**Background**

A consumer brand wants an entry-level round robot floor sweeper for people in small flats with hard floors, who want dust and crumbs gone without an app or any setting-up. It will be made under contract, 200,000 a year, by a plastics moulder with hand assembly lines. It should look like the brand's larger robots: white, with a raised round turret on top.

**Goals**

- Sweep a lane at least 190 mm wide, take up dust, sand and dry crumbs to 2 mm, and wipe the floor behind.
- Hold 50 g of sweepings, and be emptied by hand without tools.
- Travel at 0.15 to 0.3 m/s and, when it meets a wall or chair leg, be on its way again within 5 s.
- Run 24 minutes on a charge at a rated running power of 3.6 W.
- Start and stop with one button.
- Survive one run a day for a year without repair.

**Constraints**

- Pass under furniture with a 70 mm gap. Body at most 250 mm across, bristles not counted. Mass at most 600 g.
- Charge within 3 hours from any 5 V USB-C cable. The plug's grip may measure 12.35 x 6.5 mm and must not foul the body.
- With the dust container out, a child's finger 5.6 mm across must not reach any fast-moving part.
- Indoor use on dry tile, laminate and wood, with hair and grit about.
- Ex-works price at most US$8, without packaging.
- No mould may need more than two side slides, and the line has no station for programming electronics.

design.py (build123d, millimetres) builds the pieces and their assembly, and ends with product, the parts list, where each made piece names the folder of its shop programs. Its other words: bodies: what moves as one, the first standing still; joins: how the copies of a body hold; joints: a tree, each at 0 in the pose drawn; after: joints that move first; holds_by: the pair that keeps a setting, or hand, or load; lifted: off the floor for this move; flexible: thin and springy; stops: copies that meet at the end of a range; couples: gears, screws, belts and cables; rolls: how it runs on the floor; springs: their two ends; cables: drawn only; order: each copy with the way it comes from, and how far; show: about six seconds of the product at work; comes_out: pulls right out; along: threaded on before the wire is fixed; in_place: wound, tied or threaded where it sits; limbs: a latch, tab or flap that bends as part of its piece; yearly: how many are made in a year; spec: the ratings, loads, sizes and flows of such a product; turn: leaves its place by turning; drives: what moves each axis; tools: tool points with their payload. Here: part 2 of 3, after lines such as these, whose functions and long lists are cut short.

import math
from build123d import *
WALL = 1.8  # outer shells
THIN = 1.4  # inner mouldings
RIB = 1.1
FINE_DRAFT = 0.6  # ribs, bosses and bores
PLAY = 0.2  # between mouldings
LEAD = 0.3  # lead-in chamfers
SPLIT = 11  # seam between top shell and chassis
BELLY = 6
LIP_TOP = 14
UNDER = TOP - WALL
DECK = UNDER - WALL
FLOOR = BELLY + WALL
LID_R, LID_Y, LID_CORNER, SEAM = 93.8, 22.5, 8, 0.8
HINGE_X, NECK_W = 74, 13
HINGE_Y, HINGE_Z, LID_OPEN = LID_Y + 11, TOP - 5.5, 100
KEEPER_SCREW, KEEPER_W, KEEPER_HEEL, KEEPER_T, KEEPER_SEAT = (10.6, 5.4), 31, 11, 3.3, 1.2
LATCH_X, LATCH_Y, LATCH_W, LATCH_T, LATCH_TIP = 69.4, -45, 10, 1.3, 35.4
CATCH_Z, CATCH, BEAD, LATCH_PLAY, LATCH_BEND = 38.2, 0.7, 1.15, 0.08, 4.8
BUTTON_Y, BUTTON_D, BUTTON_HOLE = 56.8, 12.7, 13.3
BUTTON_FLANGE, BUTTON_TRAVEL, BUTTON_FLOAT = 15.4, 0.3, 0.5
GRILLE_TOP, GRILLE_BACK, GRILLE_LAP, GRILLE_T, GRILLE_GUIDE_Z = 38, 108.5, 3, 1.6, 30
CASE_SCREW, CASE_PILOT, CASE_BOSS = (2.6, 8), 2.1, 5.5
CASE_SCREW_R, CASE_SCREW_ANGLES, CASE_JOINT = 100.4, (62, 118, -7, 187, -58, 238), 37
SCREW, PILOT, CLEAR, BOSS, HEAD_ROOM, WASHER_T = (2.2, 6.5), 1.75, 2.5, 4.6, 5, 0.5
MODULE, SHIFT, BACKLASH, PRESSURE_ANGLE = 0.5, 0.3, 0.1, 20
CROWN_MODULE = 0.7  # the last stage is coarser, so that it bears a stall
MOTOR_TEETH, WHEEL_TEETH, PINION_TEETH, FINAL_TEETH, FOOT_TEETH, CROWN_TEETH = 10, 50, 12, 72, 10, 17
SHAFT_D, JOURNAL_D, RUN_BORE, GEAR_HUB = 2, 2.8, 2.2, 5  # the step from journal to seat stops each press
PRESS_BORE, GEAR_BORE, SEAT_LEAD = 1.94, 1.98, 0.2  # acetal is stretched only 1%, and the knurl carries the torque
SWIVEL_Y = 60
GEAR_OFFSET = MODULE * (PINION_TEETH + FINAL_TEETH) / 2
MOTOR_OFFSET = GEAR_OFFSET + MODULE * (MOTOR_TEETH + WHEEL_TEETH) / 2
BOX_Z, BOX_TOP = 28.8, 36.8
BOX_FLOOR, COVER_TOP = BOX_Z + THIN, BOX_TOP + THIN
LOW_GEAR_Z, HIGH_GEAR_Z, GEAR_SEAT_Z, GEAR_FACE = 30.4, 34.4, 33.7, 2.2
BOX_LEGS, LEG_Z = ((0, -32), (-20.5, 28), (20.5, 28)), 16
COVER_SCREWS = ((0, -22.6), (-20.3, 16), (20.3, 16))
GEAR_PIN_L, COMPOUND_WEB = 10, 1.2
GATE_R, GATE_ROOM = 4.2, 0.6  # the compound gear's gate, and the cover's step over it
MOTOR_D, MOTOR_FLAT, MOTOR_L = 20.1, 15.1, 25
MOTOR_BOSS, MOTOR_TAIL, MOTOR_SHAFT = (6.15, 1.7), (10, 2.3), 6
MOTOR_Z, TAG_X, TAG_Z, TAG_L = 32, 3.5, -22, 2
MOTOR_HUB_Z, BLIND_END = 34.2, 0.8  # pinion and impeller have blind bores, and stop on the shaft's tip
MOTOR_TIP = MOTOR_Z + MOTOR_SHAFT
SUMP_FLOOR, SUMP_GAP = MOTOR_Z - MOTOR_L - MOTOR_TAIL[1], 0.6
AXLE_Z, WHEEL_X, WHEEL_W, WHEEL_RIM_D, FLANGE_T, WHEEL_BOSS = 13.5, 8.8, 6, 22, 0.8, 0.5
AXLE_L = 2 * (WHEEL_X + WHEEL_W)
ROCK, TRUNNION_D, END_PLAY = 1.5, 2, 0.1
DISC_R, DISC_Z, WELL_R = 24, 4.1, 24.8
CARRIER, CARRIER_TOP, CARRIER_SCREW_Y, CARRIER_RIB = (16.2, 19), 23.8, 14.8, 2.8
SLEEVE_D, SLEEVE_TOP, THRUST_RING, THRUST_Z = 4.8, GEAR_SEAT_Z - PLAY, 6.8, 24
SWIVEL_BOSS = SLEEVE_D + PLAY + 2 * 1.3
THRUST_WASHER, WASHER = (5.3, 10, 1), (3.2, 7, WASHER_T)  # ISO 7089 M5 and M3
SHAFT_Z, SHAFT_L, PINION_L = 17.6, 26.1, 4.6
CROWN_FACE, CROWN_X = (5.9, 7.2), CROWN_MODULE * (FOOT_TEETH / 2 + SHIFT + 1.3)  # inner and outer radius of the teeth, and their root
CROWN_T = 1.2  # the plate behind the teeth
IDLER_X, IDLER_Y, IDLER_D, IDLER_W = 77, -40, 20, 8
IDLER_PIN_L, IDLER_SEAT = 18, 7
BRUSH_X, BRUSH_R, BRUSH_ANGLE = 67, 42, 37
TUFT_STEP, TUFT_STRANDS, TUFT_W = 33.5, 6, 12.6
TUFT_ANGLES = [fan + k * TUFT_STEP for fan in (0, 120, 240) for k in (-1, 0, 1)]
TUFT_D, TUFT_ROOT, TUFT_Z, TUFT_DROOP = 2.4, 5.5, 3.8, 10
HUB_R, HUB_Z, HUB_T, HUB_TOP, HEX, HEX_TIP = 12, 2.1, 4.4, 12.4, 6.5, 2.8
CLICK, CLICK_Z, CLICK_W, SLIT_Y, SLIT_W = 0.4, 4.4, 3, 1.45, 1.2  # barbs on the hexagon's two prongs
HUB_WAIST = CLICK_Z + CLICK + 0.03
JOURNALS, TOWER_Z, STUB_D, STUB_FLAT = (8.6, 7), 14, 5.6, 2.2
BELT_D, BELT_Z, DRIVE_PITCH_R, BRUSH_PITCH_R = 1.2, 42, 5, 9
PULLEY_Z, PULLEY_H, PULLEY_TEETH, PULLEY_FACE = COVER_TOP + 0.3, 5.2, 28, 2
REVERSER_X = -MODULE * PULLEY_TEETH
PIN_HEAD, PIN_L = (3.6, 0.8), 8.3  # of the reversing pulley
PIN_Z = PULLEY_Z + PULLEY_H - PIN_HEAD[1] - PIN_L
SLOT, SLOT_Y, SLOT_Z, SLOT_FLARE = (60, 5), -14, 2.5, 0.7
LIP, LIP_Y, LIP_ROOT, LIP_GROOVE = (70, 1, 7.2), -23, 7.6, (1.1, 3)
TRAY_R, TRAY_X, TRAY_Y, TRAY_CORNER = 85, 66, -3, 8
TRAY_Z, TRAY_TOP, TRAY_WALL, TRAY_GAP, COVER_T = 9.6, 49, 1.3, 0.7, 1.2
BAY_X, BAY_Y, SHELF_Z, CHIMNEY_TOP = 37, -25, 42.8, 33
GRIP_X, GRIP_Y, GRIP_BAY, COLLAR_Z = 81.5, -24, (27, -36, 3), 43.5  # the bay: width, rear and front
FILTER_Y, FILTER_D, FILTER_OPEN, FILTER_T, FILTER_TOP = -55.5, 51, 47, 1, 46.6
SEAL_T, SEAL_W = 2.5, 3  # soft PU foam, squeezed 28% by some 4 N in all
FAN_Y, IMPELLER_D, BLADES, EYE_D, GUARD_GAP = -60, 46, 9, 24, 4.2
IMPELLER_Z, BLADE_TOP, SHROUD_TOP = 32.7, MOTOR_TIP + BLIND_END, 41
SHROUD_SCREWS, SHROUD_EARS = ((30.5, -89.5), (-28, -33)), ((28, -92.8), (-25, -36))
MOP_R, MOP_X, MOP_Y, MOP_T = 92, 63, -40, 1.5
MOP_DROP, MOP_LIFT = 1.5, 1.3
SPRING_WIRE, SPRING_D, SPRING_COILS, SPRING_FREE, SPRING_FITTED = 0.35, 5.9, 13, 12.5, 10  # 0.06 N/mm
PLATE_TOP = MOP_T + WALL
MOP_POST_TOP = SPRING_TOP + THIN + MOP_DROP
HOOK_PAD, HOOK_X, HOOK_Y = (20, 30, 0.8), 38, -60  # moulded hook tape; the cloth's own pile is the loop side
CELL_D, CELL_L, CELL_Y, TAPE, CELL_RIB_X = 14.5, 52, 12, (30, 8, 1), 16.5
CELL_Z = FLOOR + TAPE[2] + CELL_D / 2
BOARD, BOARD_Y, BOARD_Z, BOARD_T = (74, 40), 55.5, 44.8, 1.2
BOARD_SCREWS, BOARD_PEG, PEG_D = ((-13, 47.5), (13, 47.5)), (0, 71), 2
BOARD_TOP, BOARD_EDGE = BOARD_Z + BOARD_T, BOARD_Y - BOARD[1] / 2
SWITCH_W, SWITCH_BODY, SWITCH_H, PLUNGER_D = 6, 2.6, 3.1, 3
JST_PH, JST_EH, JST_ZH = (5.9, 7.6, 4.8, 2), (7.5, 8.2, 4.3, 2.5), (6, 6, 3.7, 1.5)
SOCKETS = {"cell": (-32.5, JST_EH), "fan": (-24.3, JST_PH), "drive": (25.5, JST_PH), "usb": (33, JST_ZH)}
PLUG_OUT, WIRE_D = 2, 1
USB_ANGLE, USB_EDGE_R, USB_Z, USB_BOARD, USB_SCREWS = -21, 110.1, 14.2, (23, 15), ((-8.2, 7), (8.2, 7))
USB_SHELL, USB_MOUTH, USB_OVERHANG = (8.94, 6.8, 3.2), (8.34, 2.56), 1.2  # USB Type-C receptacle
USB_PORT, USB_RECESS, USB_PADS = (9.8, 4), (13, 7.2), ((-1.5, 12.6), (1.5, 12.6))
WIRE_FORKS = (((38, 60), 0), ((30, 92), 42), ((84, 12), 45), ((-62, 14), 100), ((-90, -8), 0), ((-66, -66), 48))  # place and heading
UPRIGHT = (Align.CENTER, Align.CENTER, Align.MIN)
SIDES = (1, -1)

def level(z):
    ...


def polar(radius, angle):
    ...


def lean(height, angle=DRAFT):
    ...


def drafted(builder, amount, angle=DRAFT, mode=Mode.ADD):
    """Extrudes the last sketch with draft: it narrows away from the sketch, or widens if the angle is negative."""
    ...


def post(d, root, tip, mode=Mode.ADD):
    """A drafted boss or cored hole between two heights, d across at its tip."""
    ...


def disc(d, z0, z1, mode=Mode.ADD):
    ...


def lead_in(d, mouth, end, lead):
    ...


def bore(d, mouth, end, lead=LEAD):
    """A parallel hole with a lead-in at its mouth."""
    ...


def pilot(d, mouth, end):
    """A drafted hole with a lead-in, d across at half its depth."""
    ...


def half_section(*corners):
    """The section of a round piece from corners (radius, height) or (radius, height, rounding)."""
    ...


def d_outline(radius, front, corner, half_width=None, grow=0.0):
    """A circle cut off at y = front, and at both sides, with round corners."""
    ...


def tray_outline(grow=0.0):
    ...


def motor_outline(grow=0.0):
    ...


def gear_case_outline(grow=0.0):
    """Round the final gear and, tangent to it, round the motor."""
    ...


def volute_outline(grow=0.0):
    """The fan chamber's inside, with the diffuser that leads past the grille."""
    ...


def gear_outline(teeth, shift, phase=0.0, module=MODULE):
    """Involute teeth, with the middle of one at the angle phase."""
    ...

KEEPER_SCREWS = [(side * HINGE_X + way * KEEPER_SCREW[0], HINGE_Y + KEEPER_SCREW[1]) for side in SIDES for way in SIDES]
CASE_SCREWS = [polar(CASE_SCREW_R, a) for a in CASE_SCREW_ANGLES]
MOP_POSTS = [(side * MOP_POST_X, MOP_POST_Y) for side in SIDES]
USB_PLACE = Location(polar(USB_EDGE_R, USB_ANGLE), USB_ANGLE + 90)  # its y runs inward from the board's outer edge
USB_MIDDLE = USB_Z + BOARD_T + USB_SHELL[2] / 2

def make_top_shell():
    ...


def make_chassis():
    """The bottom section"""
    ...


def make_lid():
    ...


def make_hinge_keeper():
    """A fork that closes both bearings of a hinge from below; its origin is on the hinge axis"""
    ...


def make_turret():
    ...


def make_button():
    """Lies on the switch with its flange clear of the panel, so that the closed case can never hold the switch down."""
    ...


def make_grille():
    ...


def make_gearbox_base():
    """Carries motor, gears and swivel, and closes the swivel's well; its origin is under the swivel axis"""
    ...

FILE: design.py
def make_gearbox_cover():
    """Holds the tops of the shafts and carries the main board"""
    with BuildPart() as cover:
        with BuildSketch(level(BOX_TOP)):
            add(gear_case_outline(THIN))
            with Locations(*COVER_SCREWS):
                Circle(HEAD_ROOM / 2 + 0.2)
            with Locations(*COVER_SCREWS):
                Circle(CLEAR / 2, mode=Mode.SUBTRACT)
        extrude(amount=THIN)
        with BuildSketch(level(BOX_TOP)):  # locating lip
            add(gear_case_outline())
            add(gear_case_outline(-RIB), mode=Mode.SUBTRACT)
        extrude(amount=-1.2)
        bore(GEAR_HUB + PLAY, BOX_TOP, COVER_TOP)
        with Locations((REVERSER_X, 0)):  # the reversing pulley stands on this boss, and its pin bottoms in it
            post(BOSS, BOX_TOP, PIN_Z - BLIND_END)
            disc(BOSS, COVER_TOP, PULLEY_Z)
            bore(GEAR_BORE, PULLEY_Z, PIN_Z)
        with Locations((0, GEAR_OFFSET)):  # blind seat that keeps the gear pin in, on a step that clears the gear's gate
            post(2 * (GATE_R + 1.3 + THIN), COVER_TOP, COVER_TOP + GATE_ROOM)
            post(2 * (GATE_R + 1.3), BOX_TOP, BOX_TOP + GATE_ROOM, Mode.SUBTRACT)
            disc(BOSS, BOX_TOP, COVER_TOP)
            post(BOSS, COVER_TOP, COVER_TOP + THIN)
            bore(SHAFT_D + 0.1, BOX_TOP, COVER_TOP + 0.05)
        with Locations((0, MOTOR_OFFSET)):  # hood over the pinion
            post(10.2, COVER_TOP, MOTOR_TIP + BLIND_END + 0.8 + THIN)
            post(7.6, BOX_TOP, MOTOR_TIP + BLIND_END + 0.8, Mode.SUBTRACT)
        with Locations((0, -SWIVEL_Y)):
            with Locations(*BOARD_SCREWS):
                post(BOSS, COVER_TOP, BOARD_Z)
                pilot(PILOT, BOARD_Z, COVER_TOP)
            with Locations(BOARD_PEG):
                post(PEG_D + 1, COVER_TOP, BOARD_Z)
                post(PEG_D, BOARD_Z, BOARD_TOP + 0.4)
    return cover.part


def make_motor_pinion():
    """Pressed on the drive motor's knurl until the shaft bottoms"""
    depth = MOTOR_TIP - MOTOR_HUB_Z
    with BuildPart() as pinion:
        extrude(gear_outline(MOTOR_TEETH, SHIFT), depth + BLIND_END)
        bore(GEAR_BORE, 0, depth)
    return pinion.part


def make_compound_gear():
    """Runs free on the gear pin"""
    rise = HIGH_GEAR_Z - LOW_GEAR_Z
    with BuildPart() as gear:
        extrude(gear_outline(PINION_TEETH, SHIFT, 180 / PINION_TEETH), rise)
        with BuildSketch(level(rise)):
            add(gear_outline(WHEEL_TEETH, -SHIFT, 90))
        extrude(amount=GEAR_FACE - 0.2)
        with BuildSketch(level(rise + COMPOUND_WEB)):
            Circle(MODULE * WHEEL_TEETH / 2 - 2.2)
        extrude(amount=2, mode=Mode.SUBTRACT)
        disc(GEAR_HUB, rise, BOX_TOP - PLAY - LOW_GEAR_Z)
        bore(RUN_BORE, 0, BOX_TOP - LOW_GEAR_Z)
    return gear.part


def make_final_gear():
    """Cupped over the swivel's bearing and pressed down to the vertical shaft's shoulder; its hub runs in the cover"""
    seat, top, inside = GEAR_SEAT_Z - LOW_GEAR_Z, PULLEY_Z - LOW_GEAR_Z, SWIVEL_BOSS + 0.8
    with BuildPart() as gear:
        with BuildSketch(level(0.5)):
            add(gear_outline(FINAL_TEETH, -SHIFT))
        extrude(amount=GEAR_FACE)
        with BuildSketch(level(0.5 + 1.3)):
            Circle(MODULE * FINAL_TEETH / 2 - 2.2)
            with PolarLocations(0, 3):
                Rectangle(MODULE * FINAL_TEETH, 1, mode=Mode.SUBTRACT)
        extrude(amount=2, mode=Mode.SUBTRACT)
        post(inside + 2 * 1.2, 0.5, seat + 1.3)
        post(inside, 0.5, seat, Mode.SUBTRACT)
        post(GEAR_HUB, seat + 1.3, top)
        chamfer(gear.faces().sort_by(Axis.Z)[-1].edges(), LEAD)
        bore(GEAR_BORE, seat, top, SEAT_LEAD)
    return gear.part


def make_shaft_pinion():
    """Pressed up to the vertical shaft's shoulder; it drives the crown gear"""
    with BuildPart() as pinion:
        extrude(gear_outline(FOOT_TEETH, SHIFT, module=CROWN_MODULE), PINION_L)
        bore(GEAR_BORE, 0, PINION_L, SEAT_LEAD)
    return pinion.part


def make_crown_gear():
    """Face gear, pressed up to the axle's shoulder; its hub stops the right wheel.
    Its teeth point to -z, with backlash for the axle's rocking, and its origin is where the axle crosses the pinion's axis"""
    alpha = math.radians(PRESSURE_ANGLE)
    pitch = CROWN_MODULE * FOOT_TEETH / 2
    tip, root = pitch - (0.7 - SHIFT) * CROWN_MODULE, CROWN_X
    gap = (math.pi / 2 - 2 * SHIFT * math.tan(alpha)) / FOOT_TEETH  # half the angle between the pinion's teeth, at its pitch circle
    sections = []
    for radius in (CROWN_FACE[0], CROWN_FACE[0] + 0.4, CROWN_FACE[1]):
        # At each radius the tooth is the rack that suits the pinion there
        roll = radius * FOOT_TEETH / CROWN_TEETH
        slope = math.acos(pitch * math.cos(alpha) / roll)
        half = roll * (gap - math.tan(alpha) + alpha + math.tan(slope) - slope) - 0.8 * BACKLASH
        corners = [(radius, side * (half + (z - roll) * math.tan(slope)), z) for side, z in ((1, root + 0.1), (1, tip), (-1, tip), (-1, root + 0.1))]
        sections.append(Wire.make_polygon(corners))
    with BuildPart() as crown:
        disc(2 * CROWN_FACE[1] + 0.5, root, root + CROWN_T)
        post(GEAR_HUB, root + CROWN_T, WHEEL_X - WHEEL_BOSS)
        with PolarLocations(0, CROWN_TEETH, 180 + 180 / CROWN_TEETH):
            add(Solid.make_loft(sections, ruled=True))
        bore(GEAR_BORE, root, WHEEL_X, SEAT_LEAD)
    return crown.part


def stepped_section(length, low, high):
    """A shaft with a journal between two shoulders, and a pointed seat beyond each."""
    seat, journal = SHAFT_D / 2, JOURNAL_D / 2
    return [(0, 0), (seat - 0.2, 0), (seat, 0.2), (seat, low), (journal, low), (journal, high), (seat, high), (seat, length - 0.2), (seat - 0.2, length), (0, length)]


SHAFT_SHOULDERS = (PINION_L, GEAR_SEAT_Z - SHAFT_Z)
AXLE_SHOULDERS = (WHEEL_W + WHEEL_BOSS, AXLE_L / 2 + CROWN_X)


def make_vertical_shaft():
    """Each seat has one straight knurl, down which gear and pulley slide in their own grooves"""
    with BuildPart() as shaft:
        revolve(half_section(*stepped_section(SHAFT_L, *SHAFT_SHOULDERS)), Axis.Z)
    return shaft.part


def make_axle():
    """Both wheels and the crown gear are fast on its straight knurls"""
    with BuildPart() as axle:
        revolve(half_section(*stepped_section(AXLE_L, *AXLE_SHOULDERS)), Axis.Z)
    return axle.part


def make_axle_rocker():
    """Bears the axle between crown gear and left wheel, and rocks on two trunnions, so that both tyres carry the same load"""
    left, right = WHEEL_BOSS + END_PLAY - WHEEL_X, CROWN_X - END_PLAY
    with BuildPart() as rocker:
        post(GEAR_HUB, 0, left)
        post(GEAR_HUB + 2 * (lean(left, FINE_DRAFT) - lean(right, FINE_DRAFT)), 0, right)
        Cylinder(TRUNNION_D / 2 + 0.6, CARRIER[1] - 2 * (THIN + END_PLAY), rotation=(90, 0, 0))
        Cylinder(TRUNNION_D / 2, CARRIER[1] - 2 * PLAY, rotation=(90, 0, 0))
        for end in (left, right):
            post(JOURNAL_D + 0.1, end, 0, Mode.SUBTRACT)
    return rocker.part


def pin_section():
    head, high = PIN_HEAD
    return [(0, 0), (SHAFT_D / 2 - 0.2, 0), (SHAFT_D / 2, 0.2), (SHAFT_D / 2, PIN_L), (head / 2, PIN_L), (head / 2, PIN_L + high - 0.2), (head / 2 - 0.2, PIN_L + high), (0, PIN_L + high)]


def make_pulley_pin():
    """Knurled where it stands in the gearbox cover; its head keeps the reversing pulley on"""
    with BuildPart() as pin:
        revolve(half_section(*pin_section()), Axis.Z)
    return pin.part


def make_idler_pin():
    """Knurled at the end that goes in last"""
    return dowel_pin(IDLER_PIN_L)


def rocker_seats():
    """Half in each half of the swivel: the trunnions' seats, the hole that ends the rocking, and a wider one for the crown gear's hub."""
    stop = GEAR_HUB + 2 * lean(CARRIER[0] / 2, ROCK)
    with Locations((0, 0, AXLE_Z)):
        Cylinder((TRUNNION_D + PLAY) / 2, CARRIER[1], rotation=(90, 0, 0), mode=Mode.SUBTRACT)
        for side, d in zip(SIDES, (stop + PLAY, stop)):
            Cylinder(d / 2, CARRIER[0], rotation=(0, side * 90, 0), align=UPRIGHT, mode=Mode.SUBTRACT)


def make_swivel_housing():
    """Upper half of the swivel. It turns freely: a long, slim sleeve, and a small ring that slides on the steel thrust washer"""
    with BuildPart() as housing:
        with BuildSketch(level(AXLE_Z)):
            RectangleRounded(*CARRIER, 2)
        drafted(housing, CARRIER_TOP - AXLE_Z, FINE_DRAFT)
        with BuildSketch(level(AXLE_Z)):
            RectangleRounded(*(size - 2 * THIN for size in CARRIER), 0.8)
        drafted(housing, CARRIER_TOP - THIN - AXLE_Z, FINE_DRAFT, Mode.SUBTRACT)
        with BuildSketch(level(AXLE_Z)):
            with GridLocations(0, CARRIER[1] / 2 + CARRIER_SCREW_Y - 1, 1, 2):
                Rectangle(CARRIER_RIB, CARRIER_SCREW_Y - CARRIER[1] / 2)
        drafted(housing, 6.5, FINE_DRAFT)
        with GridLocations(0, 2 * CARRIER_SCREW_Y, 1, 2):
            post(BOSS, AXLE_Z, AXLE_Z + 7)
            disc(BOSS, AXLE_Z - 1, AXLE_Z)
            pilot(PILOT, AXLE_Z - 1, AXLE_Z + 5.8)
        disc(THRUST_RING, CARRIER_TOP, THRUST_Z)
        post(SLEEVE_D, THRUST_Z, SLEEVE_TOP - 0.1)
        chamfer(housing.faces().sort_by(Axis.Z)[-1].edges(), LEAD)
        with Locations((0, 0, CARRIER_TOP - THIN)):
            post(JOURNAL_D + 0.1, SLEEVE_TOP - CARRIER_TOP + THIN, 0, Mode.SUBTRACT)
            lead_in(JOURNAL_D + 0.1, 0, 1, LEAD)
        rocker_seats()
    return housing.part


def make_swivel_disc():
    """Lower half of the swivel, which closes the well"""
    top = DISC_Z + THIN
    with BuildPart() as swivel:
        revolve(half_section((0, DISC_Z), (DISC_R, DISC_Z, 1.2), (DISC_R + 0.15, SPLIT), (DISC_R - 1.1, SPLIT), (DISC_R - 1.3, top), (0, top)), Axis.Z)
        with BuildSketch(level(top)):
            RectangleRounded(*(size + 0.1 for size in CARRIER), 2)
            Rectangle(CARRIER_RIB, 2 * CARRIER_SCREW_Y)
            RectangleRounded(*(size - 2 * THIN - 0.1 for size in CARRIER), 0.8, mode=Mode.SUBTRACT)
        drafted(swivel, AXLE_Z - top, FINE_DRAFT)
        with GridLocations(0, 2 * CARRIER_SCREW_Y, 1, 2):
            post(HEAD_ROOM + 2 * 1.2, top, AXLE_Z)
            bore(BOSS + PLAY, AXLE_Z, AXLE_Z - 1)
            post(HEAD_ROOM - 0.2, DISC_Z, AXLE_Z - 1 - THIN, Mode.SUBTRACT)
            disc(CLEAR, top, AXLE_Z, Mode.SUBTRACT)
        with BuildSketch(level(DISC_Z)):  # wheel slots
            with GridLocations(2 * WHEEL_X + WHEEL_W + 0.2, 0, 2, 1):
                RectangleRounded(WHEEL_W + 1.2, 2 * AXLE_Z - 3, 0.8)
        extrude(amount=THIN, mode=Mode.SUBTRACT)
        rocker_seats()
    return swivel.part


def make_drive_wheel():
    """Hub, web and rim, with a flange at z = 0 that the tyre is pushed against; pressed on the axle's knurl"""
    rim, hub, web = WHEEL_RIM_D / 2, GEAR_HUB / 2, THIN - 0.2
    with BuildPart() as part:
        revolve(half_section(
            (0, -WHEEL_BOSS), (hub, -WHEEL_BOSS), (hub, 0), (rim + 1, 0), (rim + 1, FLANGE_T), (rim + 0.03, FLANGE_T), (rim - 0.03, WHEEL_W - LEAD), (rim - LEAD, WHEEL_W),
            (rim - web, WHEEL_W), (rim - web - 0.1, web, 0.4), (hub + 0.1, web, 0.4), (hub, WHEEL_W), (0, WHEEL_W)), Axis.Z)
        with BuildSketch(level(web)):
            with PolarLocations((rim + hub - web) / 2, 5):
                Rectangle(rim - hub - web + 0.4, 0.9)
        extrude(amount=2.8)
        bore(PRESS_BORE, -WHEEL_BOSS, WHEEL_W, SEAT_LEAD)
    return part.part


def make_tyre():
    """Stretched over the rim, with a grooved tread"""
    half = (WHEEL_W - FLANGE_T) / 2
    with BuildPart() as tyre:
        inside = WHEEL_RIM_D / 2 - 0.35  # stretched 3% on its rim
        revolve(half_section((inside, 0), (inside + 0.05, -half), (AXLE_Z - 0.1, -half, 0.6), (AXLE_Z, 0), (AXLE_Z - 0.1, half, 0.6), (inside + 0.05, half)), Axis.Z)
        with PolarLocations(AXLE_Z + 0.1, 24, 7.5):
            Cylinder(0.6, WHEEL_W, mode=Mode.SUBTRACT)
    return tyre.part


def make_idler_wheel():
    """Crowned, and free on its pin"""
    radius, half, hub = IDLER_D / 2, IDLER_W / 2, GEAR_HUB / 2 - 0.1
    upper = [(radius - 0.3, half - 0.3, 0.8), (radius - THIN, half - 0.3), (radius - THIN - 0.1, 0.7), (hub + 0.1, 0.7), (hub, half + 0.2), (0, half + 0.2)]
    with BuildPart() as idler:
        revolve(half_section((radius, 0), *upper, *((r, -z, *edge) for r, z, *edge in upper[::-1])), Axis.Z)
        bore(RUN_BORE, -half - 0.2, half + 0.2)
    return idler.part


def belt_groove(pitch_r, z):
    """Corners of a vee groove for the round belt, from below to above."""
    floor, rim = pitch_r - BELT_D / 2, pitch_r + 0.9
    return [(rim, z - 0.85), (floor, z - 0.45), (floor, z + 0.45), (rim, z + 0.85)]


def geared_pulley(bore_d, hub_top):
    """A spur gear under a belt groove; a pair of them turns the two belts opposite ways."""
    rim = DRIVE_PITCH_R + 0.9
    with BuildPart() as pulley:
        extrude(gear_outline(PULLEY_TEETH, 0), PULLEY_FACE)
        revolve(half_section(
            (0, 0), (rim, 0), *belt_groove(DRIVE_PITCH_R, BELT_Z - PULLEY_Z), (rim, PULLEY_H), (3.4, PULLEY_H), (3.3, PULLEY_FACE),
            (2.2, PULLEY_FACE), (2.1, hub_top), (0, hub_top)), Axis.Z)
        bore(bore_d, 0, PULLEY_H, SEAT_LEAD)
    return pulley.part


def make_drive_pulley():
    """Pressed down on to the final gear's hub; it drives the right belt and the reversing pulley"""
    return geared_pulley(GEAR_BORE, PULLEY_H)


def make_reversing_pulley():
    """Runs on its pin and drives the left belt"""
    return geared_pulley(RUN_BORE, PULLEY_H - PIN_HEAD[1] - PLAY)


def stub_outline(grow=0.0):
    with BuildSketch() as outline:
        Circle(STUB_D / 2 + grow)
        with Locations((STUB_FLAT + grow, 0)):
            Rectangle(STUB_D, 2 * STUB_D, align=(Align.MIN, Align.CENTER), mode=Mode.SUBTRACT)
    return outline.sketch


def make_brush_pulley():
    """Keyed by the flat of the spindle's stub"""
    rim, groove, hub = BRUSH_PITCH_R + 0.9, BELT_Z - PULLEY_Z, STUB_D / 2 + THIN
    under, web = 2 * groove - PULLEY_H, PULLEY_H - THIN
    with BuildPart() as pulley:
        revolve(half_section(
            (0, 0), (hub, 0), (hub + 0.1, web), (rim - 2.9, web), (rim - 2.8, under), (rim, under), *belt_groove(BRUSH_PITCH_R, groove),
            (rim, PULLEY_H - 0.1), (hub, PULLEY_H - 0.1), (hub, PULLEY_H), (0, PULLEY_H)), Axis.Z)
        with BuildSketch(level(PULLEY_H / 2)):
            add(stub_outline(0.05))
        drafted(pulley, PULLEY_H / 2, -FINE_DRAFT, Mode.SUBTRACT)
        with BuildSketch(level(PULLEY_H / 2)):
            add(stub_outline(0.05))
        drafted(pulley, -PULLEY_H / 2, -FINE_DRAFT, Mode.SUBTRACT)
    return pulley.part


def make_brush_spindle():
    """Slit hexagon for the brush, collar, two journals and a flatted stub for the pulley.
    Each prong gives 0.4 under some 4 N; its barb leads in at 25 degrees and holds at 45: 7 N on and 14 N off"""
    low, high = (d / 2 for d in JOURNALS)
    collar = TOWER_Z - PLAY
    with BuildPart() as spindle:
        revolve(half_section(
            (0, HUB_TOP), (low + THIN, HUB_TOP), (low + THIN - 0.05, collar), (low + 0.02, collar), (low - 0.02, TOWER_Z + 2.7), (low - 0.3, TOWER_Z + 3.2),
            (high + 0.02, COVER_TOP - 2.6), (high - 0.02, PULLEY_Z - LEAD), (high - LEAD, PULLEY_Z), (0, PULLEY_Z)), Axis.Z)
        with BuildSketch(level(HUB_TOP)):
            RegularPolygon(HEX / 2, 6, major_radius=False)
        drafted(spindle, HEX_TIP - HUB_TOP, FINE_DRAFT)
        crest, foot = HEX / 2 + CLICK, HEX / 2 - 0.2
        barb = [(foot, HEX_TIP), (crest, HEX_TIP + (crest - foot) / math.tan(math.radians(25))), (crest, CLICK_Z), (foot, CLICK_Z + crest - foot)]
        for side in SIDES:
            with BuildSketch(Plane.YZ):
                Polygon(*[(side * y, z) for y, z in barb][::side], align=None)
            extrude(amount=CLICK_W / 2, both=True)
        with BuildSketch(level(HEX_TIP)):
            with GridLocations(0, 2 * SLIT_Y, 1, 2):
                Rectangle(2 * HEX, SLIT_W)
        drafted(spindle, HUB_TOP - HEX_TIP, FINE_DRAFT, Mode.SUBTRACT)
        with BuildSketch(level(PULLEY_Z)):
            add(stub_outline())
        drafted(spindle, PULLEY_H - LEAD, FINE_DRAFT)
        post(3.1, HEX_TIP, COVER_TOP - 2.4, Mode.SUBTRACT)
        pilot(PILOT, PULLEY_Z + PULLEY_H - LEAD, COVER_TOP - 1)
    return spindle.part


def tuft_place(angle):
    """The mouth of a tuft's hole, with z pointing out along the bristles."""
    return Rot(0, 0, angle) * Pos(HUB_R, 0, TUFT_Z) * Rot(0, 90 + TUFT_DROOP, 0)


def brush_hub_blank():
    with BuildPart() as hub:
        revolve(half_section((0, HUB_Z), (HUB_R - 0.1, HUB_Z, 0.6), (HUB_R, HUB_Z + HUB_T), (HEX / 2 + 2.3, HUB_Z + HUB_T), (HEX / 2 + 2.1, HUB_TOP), (0, HUB_TOP)), Axis.Z)
        # Hexagon socket with a lead-in at its mouth; the barbs spring out under the chamfer at its foot
        for z, amount, angle in ((HUB_WAIST, HUB_TOP - HUB_WAIST, -FINE_DRAFT), (HUB_WAIST, -0.6, -45), (HUB_TOP - 1.2, 1.2, -25)):
            with BuildSketch(level(z)):
                RegularPolygon(HEX / 2, 6, major_radius=False)
            drafted(hub, amount, angle, Mode.SUBTRACT)
        post(HEX + 2.6, HUB_Z, HUB_WAIST - 0.6, Mode.SUBTRACT)
        with PolarLocations(HUB_R - 3.4, 3, 60):
            post(3, HUB_Z + HUB_T, HUB_Z + THIN, Mode.SUBTRACT)
    return hub.part


def make_brush_hub():
    """Clicks on to the spindle's hexagon; the tufts stand in drilled holes"""
    with BuildPart() as hub:
        add(brush_hub_blank())
        with Locations(*(tuft_place(a) for a in TUFT_ANGLES)):
            disc(TUFT_D, -TUFT_ROOT, 1, Mode.SUBTRACT)
    return hub.part


def make_tuft():
    length = BRUSH_R - HUB_R
    lift = length * math.sin(math.radians(TUFT_DROOP)) - TUFT_Z + 0.85
    with BuildPart() as tuft:
        disc(TUFT_D + 0.12, 0.3 - TUFT_ROOT, 1.5)
        for k in range(TUFT_STRANDS):
            share = 2 * k / (TUFT_STRANDS - 1) - 1
            root, tip = Vector(0.4 * (-1) ** k, 0.7 * share, 1.3), Vector(-lift, (TUFT_W / 2 - 0.75) * share, length - 0.4 * share**2)
            with Locations(Plane(root, z_dir=tip - root).location):
                Cone(0.26, 0.8, (tip - root).length, align=UPRIGHT)
    return tuft.part


def belt(centres):
    """A round belt from a small pulley at the origin to a brush pulley on +x."""
    slant = math.degrees(math.acos((DRIVE_PITCH_R - BRUSH_PITCH_R) / centres))
    small = [Vector(*polar(DRIVE_PITCH_R, side * slant)) for side in SIDES]
    large = [Vector(centres, 0) + Vector(*polar(BRUSH_PITCH_R, side * slant)) for side in SIDES]
    with BuildPart() as part:
        with BuildLine() as path:
            for start, end in zip(small, large):
                Line(start, end)
            ThreePointArc(small[0], (-DRIVE_PITCH_R, 0), small[1])
            ThreePointArc(large[0], (centres + BRUSH_PITCH_R, 0), large[1])
        loop = path.wire()
        with BuildSketch(Plane(loop @ 0, x_dir=(0, 0, 1), z_dir=loop % 0)):
            Circle(BELT_D / 2)
        sweep(path=loop)
    return part.part


def make_open_belt():
    return belt(BRUSH_X)


def make_short_belt():
    return belt(BRUSH_X + REVERSER_X)


def make_impeller():
    """Open, backward-curved blades on a plate that is dished over the motor's hooks; it turns anticlockwise seen from above"""
    rim, dish = IMPELLER_D / 2, EYE_D / 2 + 0.6
    under = [(0, MOTOR_HUB_Z), (dish, MOTOR_HUB_Z), (dish + 3, IMPELLER_Z), (rim, IMPELLER_Z)]
    with BuildPart() as impeller:
        with BuildSketch(level(IMPELLER_Z + RIB / 2)):
            with PolarLocations(0, BLADES):
                SlotArc(Edge.make_three_point_arc(polar(EYE_D / 2, 0), polar(17, -25), polar(rim - 0.8, -43)), RIB + 0.1)
        drafted(impeller, BLADE_TOP - IMPELLER_Z - RIB / 2)
        revolve(half_section(*under[:3], (0, IMPELLER_Z)), Axis.Z, mode=Mode.SUBTRACT)
        revolve(half_section(
            *under, (rim, IMPELLER_Z + RIB), (dish + 3.2, IMPELLER_Z + RIB), (dish + 0.2, MOTOR_HUB_Z + RIB), (3.4, MOTOR_HUB_Z + RIB),
            (2.4, MOTOR_HUB_Z + 2), (2.2, BLADE_TOP), (0, BLADE_TOP)), Axis.Z)
        bore(PRESS_BORE, MOTOR_HUB_Z, MOTOR_TIP)
    return impeller.part


def make_fan_shroud():
    """Volute and diffuser; the slots of its eye are too narrow for a child's finger"""
    ceiling = SHROUD_TOP - THIN
    with BuildPart() as shroud:
        with BuildSketch(level(LIP_TOP)):
            add(volute_outline(THIN))
        drafted(shroud, SHROUD_TOP - LIP_TOP, FINE_DRAFT)
        with BuildSketch(level(LIP_TOP)):
            for middle, end in zip(SHROUD_EARS, SHROUD_SCREWS):
                SlotCenterPoint(middle, end, BOSS + 2.6)
        extrude(amount=THIN)
        with BuildSketch(level(LIP_TOP)):
            add(volute_outline())
        drafted(shroud, ceiling - LIP_TOP, FINE_DRAFT, Mode.SUBTRACT)
        with Locations((0, 0, LIP_TOP - 1)):
            Cone(GRILLE_BACK - PLAY, GRILLE_BACK - PLAY - lean(30, FINE_DRAFT), 30, align=UPRIGHT, mode=Mode.INTERSECT)
        with Locations(*SHROUD_SCREWS):
            disc(BOSS + 2.4, LIP_TOP - 1, LIP_TOP)
            bore(BOSS + 0.25, LIP_TOP - 1, LIP_TOP, 0.1)
            disc(CLEAR, LIP_TOP, LIP_TOP + THIN, Mode.SUBTRACT)
        with BuildSketch(level(ceiling)):
            with Locations((0, FAN_Y)):
                for outer in (EYE_D / 2, EYE_D / 2 - GUARD_GAP - RIB):
                    Circle(outer)
                    Circle(outer - GUARD_GAP, mode=Mode.SUBTRACT)
                with PolarLocations(EYE_D / 4, 3, 90):
                    Rectangle(EYE_D / 2 + 1, RIB, mode=Mode.SUBTRACT)
        extrude(amount=THIN, mode=Mode.SUBTRACT)
    return shroud.part


def fan_bay(grow):
    with BuildSketch() as outline:
        with Locations((0, BAY_Y + grow)):
            RectangleRounded(2 * (BAY_X + grow), TRAY_R, 5 + grow, align=(Align.CENTER, Align.MAX))
    return outline.sketch


def make_dust_tray():
    """Steps over the fan; the dust comes up its chimney and the air leaves through the filter"""
    floor, shelf = TRAY_Z + TRAY_WALL, SHELF_Z + TRAY_WALL
    with BuildPart() as room:
        with BuildSketch(level(TRAY_TOP)):
            add(tray_outline(-TRAY_WALL))
        drafted(room, floor - TRAY_TOP)
        with BuildSketch(level(TRAY_Z)):
            add(fan_bay(TRAY_WALL))
        drafted(room, shelf - TRAY_Z, mode=Mode.SUBTRACT)
        with BuildSketch(level(TRAY_Z)):
            with Locations((0, SLOT_Y)):
                SlotOverall(*(size + 2 * TRAY_WALL for size in SLOT))
        drafted(room, CHIMNEY_TOP - TRAY_Z, mode=Mode.SUBTRACT)
    with BuildPart() as tray:
        with BuildSketch(level(TRAY_TOP)):
            add(tray_outline())
        drafted(tray, TRAY_Z - TRAY_TOP)
        with BuildSketch(level(TRAY_TOP)):  # ears to lift it by
            with Locations((0, GRIP_Y - 3)):
                RectangleRounded(2 * (TRAY_X + 6), 12, 3)
        extrude(amount=-TRAY_WALL)
        with BuildSketch(level(TRAY_Z)):
            add(fan_bay(0))
        drafted(tray, SHELF_Z - TRAY_Z, mode=Mode.SUBTRACT)
        add(room.part, mode=Mode.SUBTRACT)
        with BuildSketch(level(TRAY_Z)):
            with Locations((0, SLOT_Y)):
                SlotOverall(*SLOT)
        drafted(tray, CHIMNEY_TOP + 1 - TRAY_Z, mode=Mode.SUBTRACT)
        with Locations((0, FILTER_Y)):
            disc(FILTER_D + 2.4, shelf, FILTER_TOP)
            bore(FILTER_D + 0.1, FILTER_TOP, shelf, 0.2)
        with BuildSketch(level(SHELF_Z)):
            with Locations((0, FILTER_Y)):
                Circle(FILTER_OPEN / 2)
                with PolarLocations(0, 2, 45, 180):
                    Rectangle(FILTER_D, RIB, mode=Mode.SUBTRACT)
        extrude(amount=TRAY_WALL, mode=Mode.SUBTRACT)
    return tray.part


def make_tray_cover():
    """Plugs into the tray"""
    with BuildPart() as cover:
        with BuildSketch(level(TRAY_TOP)):
            add(tray_outline())
            with Locations((0, GRIP_Y + 6.5)):
                RectangleRounded(2 * (TRAY_X + 5), 6, 2)
        extrude(amount=COVER_T)
        with BuildSketch(level(TRAY_TOP)):
            add(tray_outline(0.05 - TRAY_WALL))
            add(tray_outline(-TRAY_WALL - RIB), mode=Mode.SUBTRACT)
        drafted(cover, -2.4)
    return cover.part


def make_filter_frame():
    """A soft ring, 1.5% over the size of the tray's collar, that clamps the cloth"""
    high = FILTER_TOP - SHELF_Z - TRAY_WALL - FILTER_T
    with BuildPart() as frame:
        with BuildSketch():
            Circle(FILTER_D / 2 + 0.4)
            Circle(FILTER_OPEN / 2, mode=Mode.SUBTRACT)
            Rectangle(FILTER_OPEN + 1, RIB)
        extrude(amount=high)
        chamfer(frame.faces().sort_by(Axis.Z)[0].outer_wire().edges(), 2 * LEAD)
        with BuildSketch(level(high)):  # finger tab
            Rectangle(10, RIB)
        extrude(amount=TRAY_TOP - FILTER_TOP - 0.4)
    return frame.part


def make_filter_cloth():
    """Keeps the dust out of the fan"""
    with BuildPart() as cloth:
        disc(FILTER_D, 0, FILTER_T)
    return cloth.part


def make_inlet_seal():
    """Seals the tray's chimney to the floor slot"""
    with BuildPart() as seal:
        with BuildSketch():
            SlotOverall(*(size + 1 + 2 * SEAL_W for size in SLOT))
            SlotOverall(*(size + 1 for size in SLOT), mode=Mode.SUBTRACT)
        extrude(amount=SEAL_T)
    return seal.part


def make_fan_seal():
    """Seals the tray's filter to the fan's eye"""
    with BuildPart() as seal:
        with BuildSketch():
            Circle((FILTER_OPEN + 1) / 2 + SEAL_W)
            Circle((FILTER_OPEN + 1) / 2, mode=Mode.SUBTRACT)
        extrude(amount=SEAL_T)
    return seal.part


def make_inlet_lip():
    """Rubber strip behind the floor slot; it is glued, unsqueezed, to the bottom of its groove and stays 0.4 clear of the floor"""
    with BuildPart() as lip:
        with BuildSketch():
            RectangleRounded(LIP[0] - 0.2, LIP[2], 0.5)
        extrude(amount=LIP[1])
    return lip.part


def make_mop():
    """Wipes the floor behind the suction slot"""
    with BuildPart() as mop:
        with BuildSketch():
            add(d_outline(MOP_R, MOP_Y, TRAY_CORNER, MOP_X))
        extrude(amount=MOP_T)
    return mop.part


def make_mop_plate():
    """Carries the cloth on two hook pads, and slides on two posts; its rim is its upper stop"""
    with BuildPart() as plate:
        with BuildSketch(level(MOP_T)):
            add(d_outline(MOP_R, MOP_Y, TRAY_CORNER, MOP_X, -1))
            with Locations((0, FAN_Y)):
                add(motor_outline(SUMP_GAP + WALL + 0.6), mode=Mode.SUBTRACT)
        drafted(plate, WALL)
        with BuildSketch(level(PLATE_TOP)):
            add(d_outline(MOP_R, MOP_Y, TRAY_CORNER, MOP_X, -1.5))
            add(d_outline(MOP_R, MOP_Y, TRAY_CORNER, MOP_X, -1.5 - RIB), mode=Mode.SUBTRACT)
        drafted(plate, BELLY - MOP_LIFT - PLATE_TOP)
        with Locations(*((side * HOOK_X, HOOK_Y, MOP_T) for side in SIDES)):
            Box(HOOK_PAD[0] + 1, HOOK_PAD[1] + 1, HOOK_PAD[2], align=UPRIGHT, mode=Mode.SUBTRACT)
        with Locations(*MOP_POSTS):
            post(BOSS, PLATE_TOP, MOP_POST_TOP)
            pilot(PILOT, MOP_POST_TOP, MOP_POST_TOP - SCREW[1] - 0.3)
            post(2.2, MOP_T, MOP_POST_TOP - SCREW[1] - 0.3 - THIN, Mode.SUBTRACT)
    return plate.part


def make_mop_spring():
    with BuildPart() as spring:
        disc(SPRING_D, 0, SPRING_FITTED)
        disc(SPRING_D - 2 * SPRING_WIRE, 0, SPRING_FITTED, Mode.SUBTRACT)
    return spring.part


def make_main_board():
    """Lies under the button, on two bosses and a peg"""
    with BuildPart() as board:
        with BuildSketch():
            RectangleRounded(*BOARD, 1)
            with Locations((0, -BOARD_Y)):
                with Locations(*BOARD_SCREWS):
                    Circle(CLEAR / 2, mode=Mode.SUBTRACT)
                with Locations(BOARD_PEG):
                    Circle((PEG_D + PLAY) / 2, mode=Mode.SUBTRACT)
        extrude(amount=BOARD_T)
    return board.part


def usb_board_corners():
    """Its outer edge lies on y = 0, with the corners cut back to clear the skirt."""
    half, deep = USB_BOARD[0] / 2, USB_BOARD[1]
    return [(-half + 5, 0), (half - 5, 0), (half, 1), (half, deep), (-half, deep), (-half, 1)]

def make_usb_board():
    """Carries the charging socket"""
    with BuildPart() as board:
        with BuildSketch():
            Polygon(*usb_board_corners(), align=None)
            with Locations(*USB_SCREWS):
                Circle(CLEAR / 2, mode=Mode.SUBTRACT)
        extrude(amount=BOARD_T)
    return board.part


# Bought parts


def make_motor_can():
    with BuildPart() as can:
        extrude(motor_outline(), -MOTOR_L)
        disc(MOTOR_BOSS[0], 0, MOTOR_BOSS[1])
        disc(MOTOR_TAIL[0], -MOTOR_L, -MOTOR_L - MOTOR_TAIL[1])
        disc(SHAFT_D + 0.06, MOTOR_BOSS[1], -MOTOR_L, Mode.SUBTRACT)
        disc(12.6, -1.9, 5.9 - MOTOR_L, Mode.SUBTRACT)
        with Locations((0, MOTOR_FLAT / 2, TAG_Z)):
            with GridLocations(2 * TAG_X, 0, 2, 1):  # solder tags
                Box(1.6, TAG_L, 0.5, align=(Align.CENTER, Align.MIN, Align.CENTER))
            Cylinder(2, 1.5, rotation=(-90, 0, 0), align=UPRIGHT)  # suppression capacitor, with its leads on the tags
            Box(2 * TAG_X, 0.8, 0.4, align=(Align.CENTER, Align.MIN, Align.CENTER))
    return can.part


def make_motor_rotor():
    with BuildPart() as rotor:
        disc(SHAFT_D, 0.2 - MOTOR_L, MOTOR_SHAFT)
        disc(12, -2, 6 - MOTOR_L)
    return rotor.part


def tapping_screw(d, length):
    head, high = 1.9 * d, 0.83 * d
    with BuildPart() as screw:
        revolve(half_section((0, -length), (0.1 * d, -length), (d / 2, 0.8 * d - length), (d / 2, 0), (head / 2, 0), (head / 2, 0.58 * high), (head / 3, high), (0, high)), Axis.Z)
        with Locations((0, 0, high)), PolarLocations(0, 2, 0, 180):
            Box(head / 2, 0.22 * d, high, mode=Mode.SUBTRACT)
    return screw.part


def dowel_pin(length):
    with BuildPart() as pin:
        disc(SHAFT_D, 0, length)
        chamfer(pin.edges().filter_by(GeomType.CIRCLE), 0.2)
    return pin.part


def plain_washer(inside, outside, thickness):
    with BuildPart() as washer:
        disc(outside, 0, thickness)
        disc(inside, 0, thickness, Mode.SUBTRACT)
    return washer.part


def make_cell():
    with BuildPart() as cell:
        Cylinder(CELL_D / 2, CELL_L, rotation=(0, 90, 0))
        fillet(cell.edges().filter_by(GeomType.CIRCLE), 0.8)
    return cell.part


def pad(length, width, thickness):
    with BuildPart() as part:
        Box(length, width, thickness, align=UPRIGHT)
    return part.part


def make_switch_body():
    with BuildPart() as body:
        Box(SWITCH_W, SWITCH_W, SWITCH_BODY, align=UPRIGHT)
        disc(PLUNGER_D + 0.1, SWITCH_BODY - 0.3, SWITCH_BODY, Mode.SUBTRACT)
        disc(PLUNGER_D + 1.1, SWITCH_BODY - 1.3 - BUTTON_TRAVEL, SWITCH_BODY - 0.3, Mode.SUBTRACT)
    return body.part


def make_switch_plunger():
    with BuildPart() as plunger:
        disc(PLUNGER_D + 1, SWITCH_BODY - 1.3, SWITCH_BODY - 0.3)
        disc(PLUNGER_D, SWITCH_BODY - 0.3, SWITCH_H)
    return plunger.part


def header(series):
    """JST side-entry socket; its mouth is at y = 0, and the slot in its roof keys the plug."""
    wide, deep, high, _ = series
    with BuildPart() as socket:
        Box(wide, deep, high, align=(Align.CENTER, Align.MIN, Align.MIN))
        with Locations((0, 0, 0.5)):
            Box(wide - 1.1, deep - 2.7, high - 1.2, align=(Align.CENTER, Align.MIN, Align.MIN), mode=Mode.SUBTRACT)
            Box(1.2, deep - 3.6, high, align=(Align.CENTER, Align.MIN, Align.MIN), mode=Mode.SUBTRACT)
    return socket.part


def crimp_plug(series):
    wide, deep, high, _ = series
    with BuildPart() as plug:
        with Locations((0, 0, 0.5)):
            Box(wide - 1.05, deep - 2.7, high - 1.2, align=(Align.CENTER, Align.MIN, Align.MIN))
            Box(1, deep - 3.8, high - 0.6, align=(Align.CENTER, Align.MIN, Align.MIN))
        with Locations((0, 0, 0.2)):
            Box(wide - 0.1, PLUG_OUT, high - 0.4, align=(Align.CENTER, Align.MAX, Align.MIN))
    return plug.part


def make_usb_socket():
    """USB Type-C receptacle; its mouth is at y = 0."""
    wide, deep, high = USB_SHELL
    with BuildPart() as socket:
        with BuildSketch(Plane.XZ):
            SlotOverall(wide, high)
        extrude(amount=-deep)
        with BuildSketch(Plane.XZ):
            SlotOverall(*USB_MOUTH)
        extrude(amount=-6.2, mode=Mode.SUBTRACT)
        with Locations((0, 1.7, 0)):
            Box(6.69, 4.6, 0.7, align=(Align.CENTER, Align.MIN, Align.CENTER))
    return socket.part


def socket_place(name):
    return Pos(SOCKETS[name][0], BOARD_EDGE, BOARD_TOP)


def brush_place(side):
    return Pos(side * BRUSH_X, SWIVEL_Y, 0) * Rot(0, 0, 90 - side * (90 - BRUSH_ANGLE))


def wheel_place(side):
    return Pos(side * WHEEL_X, SWIVEL_Y, AXLE_Z) * Rot(0, side * 90, 0)


if __name__ == "__main__":
    swivel, over, along_x = Pos(0, SWIVEL_Y, 0), Rot(180, 0, 0), Rot(0, 90, 0)
    drive_motor, fan_motor = Pos(0, SWIVEL_Y + MOTOR_OFFSET, MOTOR_Z), Pos(0, FAN_Y, MOTOR_Z) * Rot(0, 0, 180)
    keeper, wheel, tyre, idler, idler_pin = make_hinge_keeper(), make_drive_wheel(), make_tyre(), make_idler_wheel(), make_idler_pin()
    spindle, pulley, hub, tuft, washer = make_brush_spindle(), make_brush_pulley(), make_brush_hub(), make_tuft(), plain_washer(*WASHER)
    can, rotor, socket, plug = make_motor_can(), make_motor_rotor(), header(JST_PH), crimp_plug(JST_PH)
    hook_pad, spring = pad(*HOOK_PAD), make_mop_spring()
    screw, case_screw = tapping_screw(*SCREW), tapping_screw(*CASE_SCREW)
    assembly = Compound(children=[
        Location() * make_chassis(),  # Chassis-1
        Location() * make_top_shell(),  # Top shell-1
        Location() * make_lid(),  # Lid-1
        *[Pos(side * HINGE_X, HINGE_Y, HINGE_Z) * keeper for side in SIDES],  # Hinge keeper
        Pos(0, LID_Y, 0) * make_turret(),  # Turret-1
        Pos(0, BUTTON_Y, 0) * make_button(),  # Button-1
        Location() * make_grille(),  # Grille-1
        swivel * make_gearbox_base(),  # Gearbox base-1
        swivel * make_gearbox_cover(),  # Gearbox cover-1
        drive_motor * can,  # Drive motor can-1
        drive_motor * rotor,  # Drive motor rotor-1
        swivel * Pos(0, MOTOR_OFFSET, MOTOR_HUB_Z) * make_motor_pinion(),  # Motor pinion-1
        swivel * Pos(0, GEAR_OFFSET, COVER_TOP - GEAR_PIN_L) * dowel_pin(GEAR_PIN_L),  # Gear pin-1
        swivel * Pos(0, GEAR_OFFSET, LOW_GEAR_Z) * make_compound_gear(),  # Compound gear-1
        swivel * Pos(0, 0, LOW_GEAR_Z) * make_final_gear(),  # Final gear-1
        swivel * Pos(0, 0, SHAFT_Z) * make_vertical_shaft(),  # Vertical shaft-1
        swivel * Pos(0, 0, SHAFT_Z + PINION_L) * over * make_shaft_pinion(),  # Shaft pinion-1
        swivel * Pos(0, 0, PULLEY_Z) * make_drive_pulley(),  # Drive pulley-1
        swivel * Pos(REVERSER_X, 0, PULLEY_Z) * Rot(0, 0, 180 / PULLEY_TEETH) * make_reversing_pulley(),  # Reversing pulley-1
        swivel * Pos(REVERSER_X, 0, PIN_Z) * make_pulley_pin(),  # Pulley pin-1
        swivel * make_swivel_housing(),  # Swivel housing-1
        swivel * make_swivel_disc(),  # Swivel disc-1
        swivel * Pos(0, 0, THRUST_Z) * plain_washer(*THRUST_WASHER),  # Thrust washer-1
        swivel * Pos(0, 0, AXLE_Z) * along_x * make_axle_rocker(),  # Axle rocker-1
        swivel * Pos(-AXLE_L / 2, 0, AXLE_Z) * along_x * make_axle(),  # Axle-1
        swivel * Pos(0, 0, AXLE_Z) * along_x * make_crown_gear(),  # Crown gear-1
        *[wheel_place(side) * wheel for side in SIDES],  # Drive wheel
        *[wheel_place(side) * Pos(0, 0, (WHEEL_W + FLANGE_T) / 2) * tyre for side in SIDES],  # Tyre
        *[Pos(side * IDLER_X, IDLER_Y, IDLER_D / 2) * along_x * idler for side in SIDES],  # Idler wheel
        *[Pos(side * (IDLER_X - IDLER_PIN_L / 2), IDLER_Y, IDLER_D / 2) * Rot(0, side * 90, 0) * idler_pin for side in SIDES],  # Idler pin
        *[brush_place(side) * spindle for side in SIDES],  # Brush spindle
        *[brush_place(side) * Pos(0, 0, PULLEY_Z) * pulley for side in SIDES],  # Brush pulley
        *[brush_place(side) * Pos(0, 0, PULLEY_Z + PULLEY_H) * washer for side in SIDES],  # Washer
        *[brush_place(side) * hub for side in SIDES],  # Brush hub
        *[brush_place(side) * tuft_place(angle) * tuft for side in SIDES for angle in TUFT_ANGLES],  # Tuft
        swivel * Pos(0, 0, BELT_Z) * make_open_belt(),  # Open belt-1
        swivel * Pos(REVERSER_X, 0, BELT_Z) * Rot(0, 0, 180) * make_short_belt(),  # Short belt-1
        fan_motor * can,  # Fan motor can-1
        fan_motor * rotor,  # Fan motor rotor-1
        Pos(0, FAN_Y, 0) * make_impeller(),  # Impeller-1
        Location() * make_fan_shroud(),  # Fan shroud-1
        Pos(0, FILTER_Y, SHROUD_TOP) * make_fan_seal(),  # Fan seal-1
        Pos(0, SLOT_Y, FLOOR) * make_inlet_seal(),  # Inlet seal-1
        Pos(0, LIP_Y + LIP_GROOVE[0] / 2, LIP_ROOT - LIP[2] / 2) * Rot(90, 0, 0) * make_inlet_lip(),  # Inlet lip-1
        Location() * make_dust_tray(),  # Dust tray-1
        Location() * make_tray_cover(),  # Tray cover-1
        Pos(0, FILTER_Y, SHELF_Z + TRAY_WALL) * make_filter_cloth(),  # Filter cloth-1
        Pos(0, FILTER_Y, SHELF_Z + TRAY_WALL + FILTER_T) * make_filter_frame(),  # Filter frame-1
        Location() * make_mop_plate(),  # Mop plate-1
        *[Pos(x, y, PLATE_TOP) * spring for x, y in MOP_POSTS],  # Mop spring
        *[Pos(x, y, MOP_POST_TOP) * washer for x, y in MOP_POSTS],  # Mop washer
        *[Pos(side * HOOK_X, HOOK_Y, MOP_T) * hook_pad for side in SIDES],  # Hook pad
        Location() * make_mop(),  # Mop-1
        Pos(0, CELL_Y, FLOOR) * pad(*TAPE),  # Cell tape-1
        Pos(0, CELL_Y, CELL_Z) * make_cell(),  # Cell-1
        Pos(0, BOARD_Y, BOARD_Z) * make_main_board(),  # Main board-1
        Pos(0, BUTTON_Y, BOARD_TOP) * make_switch_body(),  # Switch body-1
        Pos(0, BUTTON_Y, BOARD_TOP) * make_switch_plunger(),  # Switch plunger-1
        *[socket_place(name) * socket for name in ("fan", "drive")],  # Socket
        *[socket_place(name) * plug for name in ("fan", "drive")],  # Plug
        socket_place("cell") * header(JST_EH),  # Cell socket-1
        socket_place("cell") * crimp_plug(JST_EH),  # Cell plug-1
        socket_place("usb") * header(JST_ZH),  # Charge socket-1
        socket_place("usb") * crimp_plug(JST_ZH),  # Charge plug-1
        USB_PLACE * Pos(0, 0, USB_Z) * make_usb_board(),  # USB board-1
        USB_PLACE * Pos(0, -USB_OVERHANG, USB_MIDDLE) * make_usb_socket(),  # USB socket-1
        *[swivel * Pos(0, side * CARRIER_SCREW_Y, AXLE_Z - 1 - THIN) * over * screw for side in SIDES],  # Swivel screw
        *[swivel * Pos(x, y, COVER_TOP) * screw for x, y in COVER_SCREWS],  # Cover screw
        *[swivel * Pos(x, y, LEG_Z + THIN) * screw for x, y in BOX_LEGS],  # Gearbox screw
        *[brush_place(side) * Pos(0, 0, PULLEY_Z + PULLEY_H + WASHER_T) * screw for side in SIDES],  # Pulley screw
        *[Pos(x, y, LIP_TOP + THIN) * screw for x, y in SHROUD_SCREWS],  # Shroud screw
        *[Pos(x, y, MOP_POST_TOP + WASHER_T) * screw for x, y in MOP_POSTS],  # Mop screw
        *[Pos(x, y, BOARD_TOP) * screw for x, y in BOARD_SCREWS],  # Board screw
        *[USB_PLACE * Pos(x, y, USB_Z + BOARD_T) * screw for x, y in USB_SCREWS],  # USB screw
        *[Pos(x, y, HINGE_Z - KEEPER_T) * over * screw for x, y in KEEPER_SCREWS],  # Keeper screw
        Pos(0, LID_Y, DECK) * over * screw,  # Turret screw-1
        *[Pos(x, y, CASE_JOINT - WALL) * over * case_screw for x, y in CASE_SCREWS],  # Case screw
    ])


def copies(name, last, first=1):
    return [f"{name}-{k}" for k in range(first, last + 1)]


def made(name, material, finish, **more):
    return {name: {"folder": name.lower().replace(" ", "_"), "material": material, "finish": finish, **more}}


def put(names, way, travel):
    return {"put": [names] if isinstance(names, str) else names, "from": list(way), "travel": travel}


def spin(name, body, at, axis=(0, 0, 1), on="frame", **more):
    return {"name": name, "type": "hinge", "on": on, "moves": body, "at": list(at), "axis": list(axis), **more}


def brush_steps(side, number):
    """Each tuft is driven into its hole."""
    tufts = copies("Tuft", number * len(TUFT_ANGLES), (number - 1) * len(TUFT_ANGLES) + 1)
    ways = [Plane(brush_place(side) * tuft_place(angle)).z_dir for angle in TUFT_ANGLES]
    return [{"put": [f"Brush hub-{number}"]}, *(put(name, way, 10) for name, way in zip(tufts, ways))]


def lead_pair(name, shared, ends, colours=("black", "red")):
    """Two leads from a plug, the right one first, side by side through the shared points (place, direction), then each to its terminal."""
    middle, (_, _, high, pitch) = SOCKETS[name]
    pair = []
    for pole, colour, end in zip(SIDES, colours, ends):
        across, x = Vector(pole, 0, 0), middle + pole * pitch / 2
        through = [((x, BOARD_EDGE - PLUG_OUT, BOARD_TOP + high / 2), (0, -1, 0)), ((x, BOARD_EDGE - PLUG_OUT - 6, BOARD_TOP - 4), (0, 0, -1))]
        for place, way in shared:
            side = Vector(-way[1], way[0], 0).normalized()
            across = side if side.dot(across) > 0 else -side
            through.append((Vector(place) + across * (WIRE_D / 2 + 0.05), way))
        points = [["frame", list(Vector(place)), list(Vector(way).normalized())] for place, way in through + end]
        pair.append({"d": WIRE_D, "finish": f"{colour} plastic", "through": points})
    return pair


def latch(name, side):
    x0, x1 = sorted((side * (LATCH_X - LATCH_T - 0.3), side * (LATCH_X + BEAD + 0.3)))
    return {"name": name, "of": "Lid-1", "box": [[x0, LATCH_Y - LATCH_W / 2 - 0.5, LATCH_TIP - 1], [x1, LATCH_Y + LATCH_W / 2 + 0.5, UNDER - 0.2]],
            "at": [side * (LATCH_X - LATCH_T / 2), LATCH_Y, UNDER - 0.2], "axis": [0, side, 0], "range": [0, LATCH_BEND]}


def through_fork(k, way):
    place, heading = WIRE_FORKS[k]
    return (*place, FLOOR + 1.2), (*polar(way, heading + 90), 0)


UP, DOWN, RIGHT, LEFT, AHEAD, BACK = (0, 0, 1), (0, 0, -1), (1, 0, 0), (-1, 0, 0), (0, 1, 0), (0, -1, 0)
WHITE, GREY, BLACK, NATURAL = "#f2f2f2 plastic", "#8c9094 plastic", "#1c1c1c plastic", "#f4f1e6 plastic"
DRIVE_MOTOR = "brushed motor size 130, 3.7 V 1.5 W 8000 rpm, knurled shaft, with 100 nF suppression capacitor"
FAN_MOTOR = "brushed motor size 130, 3.7 V 2.1 W 10000 rpm, knurled shaft, with 100 nF suppression capacitor"
TACT_SWITCH = "tact switch 6 x 6 x 3.1, 2.5 N, with return dome"
INNER_SCREWS = ("Swivel screw", "Cover screw", "Gearbox screw", "Pulley screw", "Shroud screw", "Mop screw", "Board screw", "USB screw", "Keeper screw", "Turret screw")
TAG_LEVEL, WIRE_LEVEL = MOTOR_Z + TAG_Z, FLOOR + WIRE_D / 2 + 0.15
DRIVE_TAG_Y, FAN_TAG_Y = SWIVEL_Y + MOTOR_OFFSET + MOTOR_FLAT / 2 + TAG_L - 0.5, FAN_Y - MOTOR_FLAT / 2 - TAG_L
USB_PAD_PLACES = [(USB_PLACE * Pos(x, y, USB_Z + BOARD_T)).position for x, y in USB_PADS]
TUFTS = len(TUFT_ANGLES)
SOCKET_COPIES, PLUG_COPIES = ([*copies(name, 2), f"Cell {name.lower()}-1", f"Charge {name.lower()}-1"] for name in ("Socket", "Plug"))
UNLATCHED = {"right latch": LATCH_BEND, "left latch": LATCH_BEND}

product = {
    "name": "Round robot floor sweeper",
    "yearly": 200000,
    "pieces": {
        **made("Chassis", "ABS", WHITE),
        **made("Top shell", "ABS", WHITE),
        **made("Lid", "ABS", WHITE),
        **made("Hinge keeper", "ABS", WHITE),
        **made("Turret", "ABS", WHITE),
        **made("Button", "ABS", WHITE),
        **made("Grille", "ABS", "#3a3c3e plastic"),
        **made("Gearbox base", "ABS", BLACK),
        **made("Gearbox cover", "ABS", BLACK),
        **made("Motor pinion", "acetal (POM)", NATURAL),
        **made("Compound gear", "acetal (POM)", NATURAL),
        **made("Final gear", "acetal (POM)", NATURAL),
        **made("Shaft pinion", "acetal (POM)", NATURAL),
        **made("Crown gear", "acetal (POM)", NATURAL),
        **made("Vertical shaft", "cold-heading steel C10C", "nickel"),
        **made("Axle", "cold-heading steel C10C", "nickel"),
        **made("Drive pulley", "acetal (POM)", NATURAL),
        **made("Reversing pulley", "acetal (POM)", NATURAL),
        **made("Pulley pin", "cold-heading steel C10C", "nickel"),
        **made("Swivel housing", "acetal (POM)", NATURAL),
        **made("Swivel disc", "ABS", GREY),
        **made("Axle rocker", "acetal (POM)", NATURAL),
        **made("Drive wheel", "PP", GREY),
        **made("Tyre", "TPE", "black rubber"),
        **made("Idler wheel", "PP", GREY),
        **made("Idler pin", "cold-heading steel C10C", "nickel"),
        **made("Brush spindle", "acetal (POM)", NATURAL),
        **made("Brush pulley", "acetal (POM)", NATURAL),
        **made("Brush hub", "PP", BLACK),
        **made("Impeller", "PP", NATURAL),
        **made("Fan shroud", "ABS", GREY),
        **made("Fan seal", "foam", "dark grey foam"),
        **made("Inlet seal", "foam", "dark grey foam"),
        **made("Inlet lip", "rubber NR", "black rubber"),
        **made("Dust tray", "PS", "clear"),
        **made("Tray cover", "PP", "#c9d2d8 plastic"),
        **made("Filter cloth", "fabric", "white fabric"),
        **made("Filter frame", "TPE", "grey rubber"),
        **made("Mop", "fabric", "#9fb4c4 fabric"),
        **made("Mop plate", "ABS", GREY),
        **made("Mop spring", "stainless steel 304", "stainless steel"),
        **made("Main board", "FR4", "green plastic"),
        **made("USB board", "FR4", "green plastic"),
        "Drive motor can": {"bought": DRIVE_MOTOR, "finish": "zinc steel", "material": "steel", "grams": 11},
        "Drive motor rotor": {"bought": DRIVE_MOTOR, "finish": "steel", "material": "steel", "grams": 6},
        "Fan motor can": {"bought": FAN_MOTOR, "finish": "zinc steel", "material": "steel", "grams": 11},
        "Fan motor rotor": {"bought": FAN_MOTOR, "finish": "steel", "material": "steel", "grams": 6},
        "Gear pin": {"bought": f"ISO2338 {SHAFT_D}x{GEAR_PIN_L}"},
        **{name: {"bought": "ISO7089 M3"} for name in ("Washer", "Mop washer")},
        "Thrust washer": {"bought": "ISO7089 M5"},
        "Tuft": {"bought": "nylon bristle filament 0.15, bundle with wire anchor", "finish": BLACK, "material": "PA6", "grams": 0.15, "flexible": True},
        "Open belt": {"bought": "round rubber belt 1.2 x 165", "finish": "black rubber", "material": "rubber NBR", "grams": 0.25},
        "Short belt": {"bought": "round rubber belt 1.2 x 140", "finish": "black rubber", "material": "rubber NBR", "grams": 0.2},
        "Hook pad": {"bought": "self-adhesive low-profile hook tape 20 x 30 x 0.8", "finish": "white fabric", "material": "fabric", "grams": 0.25},
        "Cell tape": {"bought": "double-sided foam tape 30 x 8 x 1", "finish": "white foam", "material": "foam", "grams": 0.1},
        "Cell": {"bought": "lithium-ion cell 14500, 3.7 V 600 mAh, with protection circuit and thermistor cut-off in the pack", "finish": "#2f6fd0 plastic", "material": "steel", "grams": 18},
        "Switch body": {"bought": TACT_SWITCH, "finish": BLACK, "material": "PA6", "grams": 0.2},
        "Switch plunger": {"bought": TACT_SWITCH, "finish": BLACK, "material": "PA6", "grams": 0.05},
        "Socket": {"bought": "JST PH socket S2B-PH-K, 2 A", "finish": NATURAL, "material": "PA6", "grams": 0.2},
        "Plug": {"bought": "JST PH plug PHR-2, 2 A", "finish": NATURAL, "material": "PA6", "grams": 0.15},
        "Cell socket": {"bought": "JST EH socket S2B-EH, 3 A", "finish": NATURAL, "material": "PA6", "grams": 0.25},
        "Cell plug": {"bought": "JST EH plug EHR-2, 3 A", "finish": NATURAL, "material": "PA6", "grams": 0.2},
        "Charge socket": {"bought": "JST ZH socket S2B-ZR-SM4A, 1 A", "finish": NATURAL, "material": "PA6", "grams": 0.15},
        "Charge plug": {"bought": "JST ZH plug ZHR-2, 1 A", "finish": NATURAL, "material": "PA6", "grams": 0.1},
        "USB socket": {"bought": "USB-C receptacle, 6 pins, 5 V 3 A", "finish": "stainless steel", "material": "stainless steel 304", "grams": 0.6},
        **{name: {"bought": "TAPPING {}x{}".format(*SCREW)} for name in INNER_SCREWS},
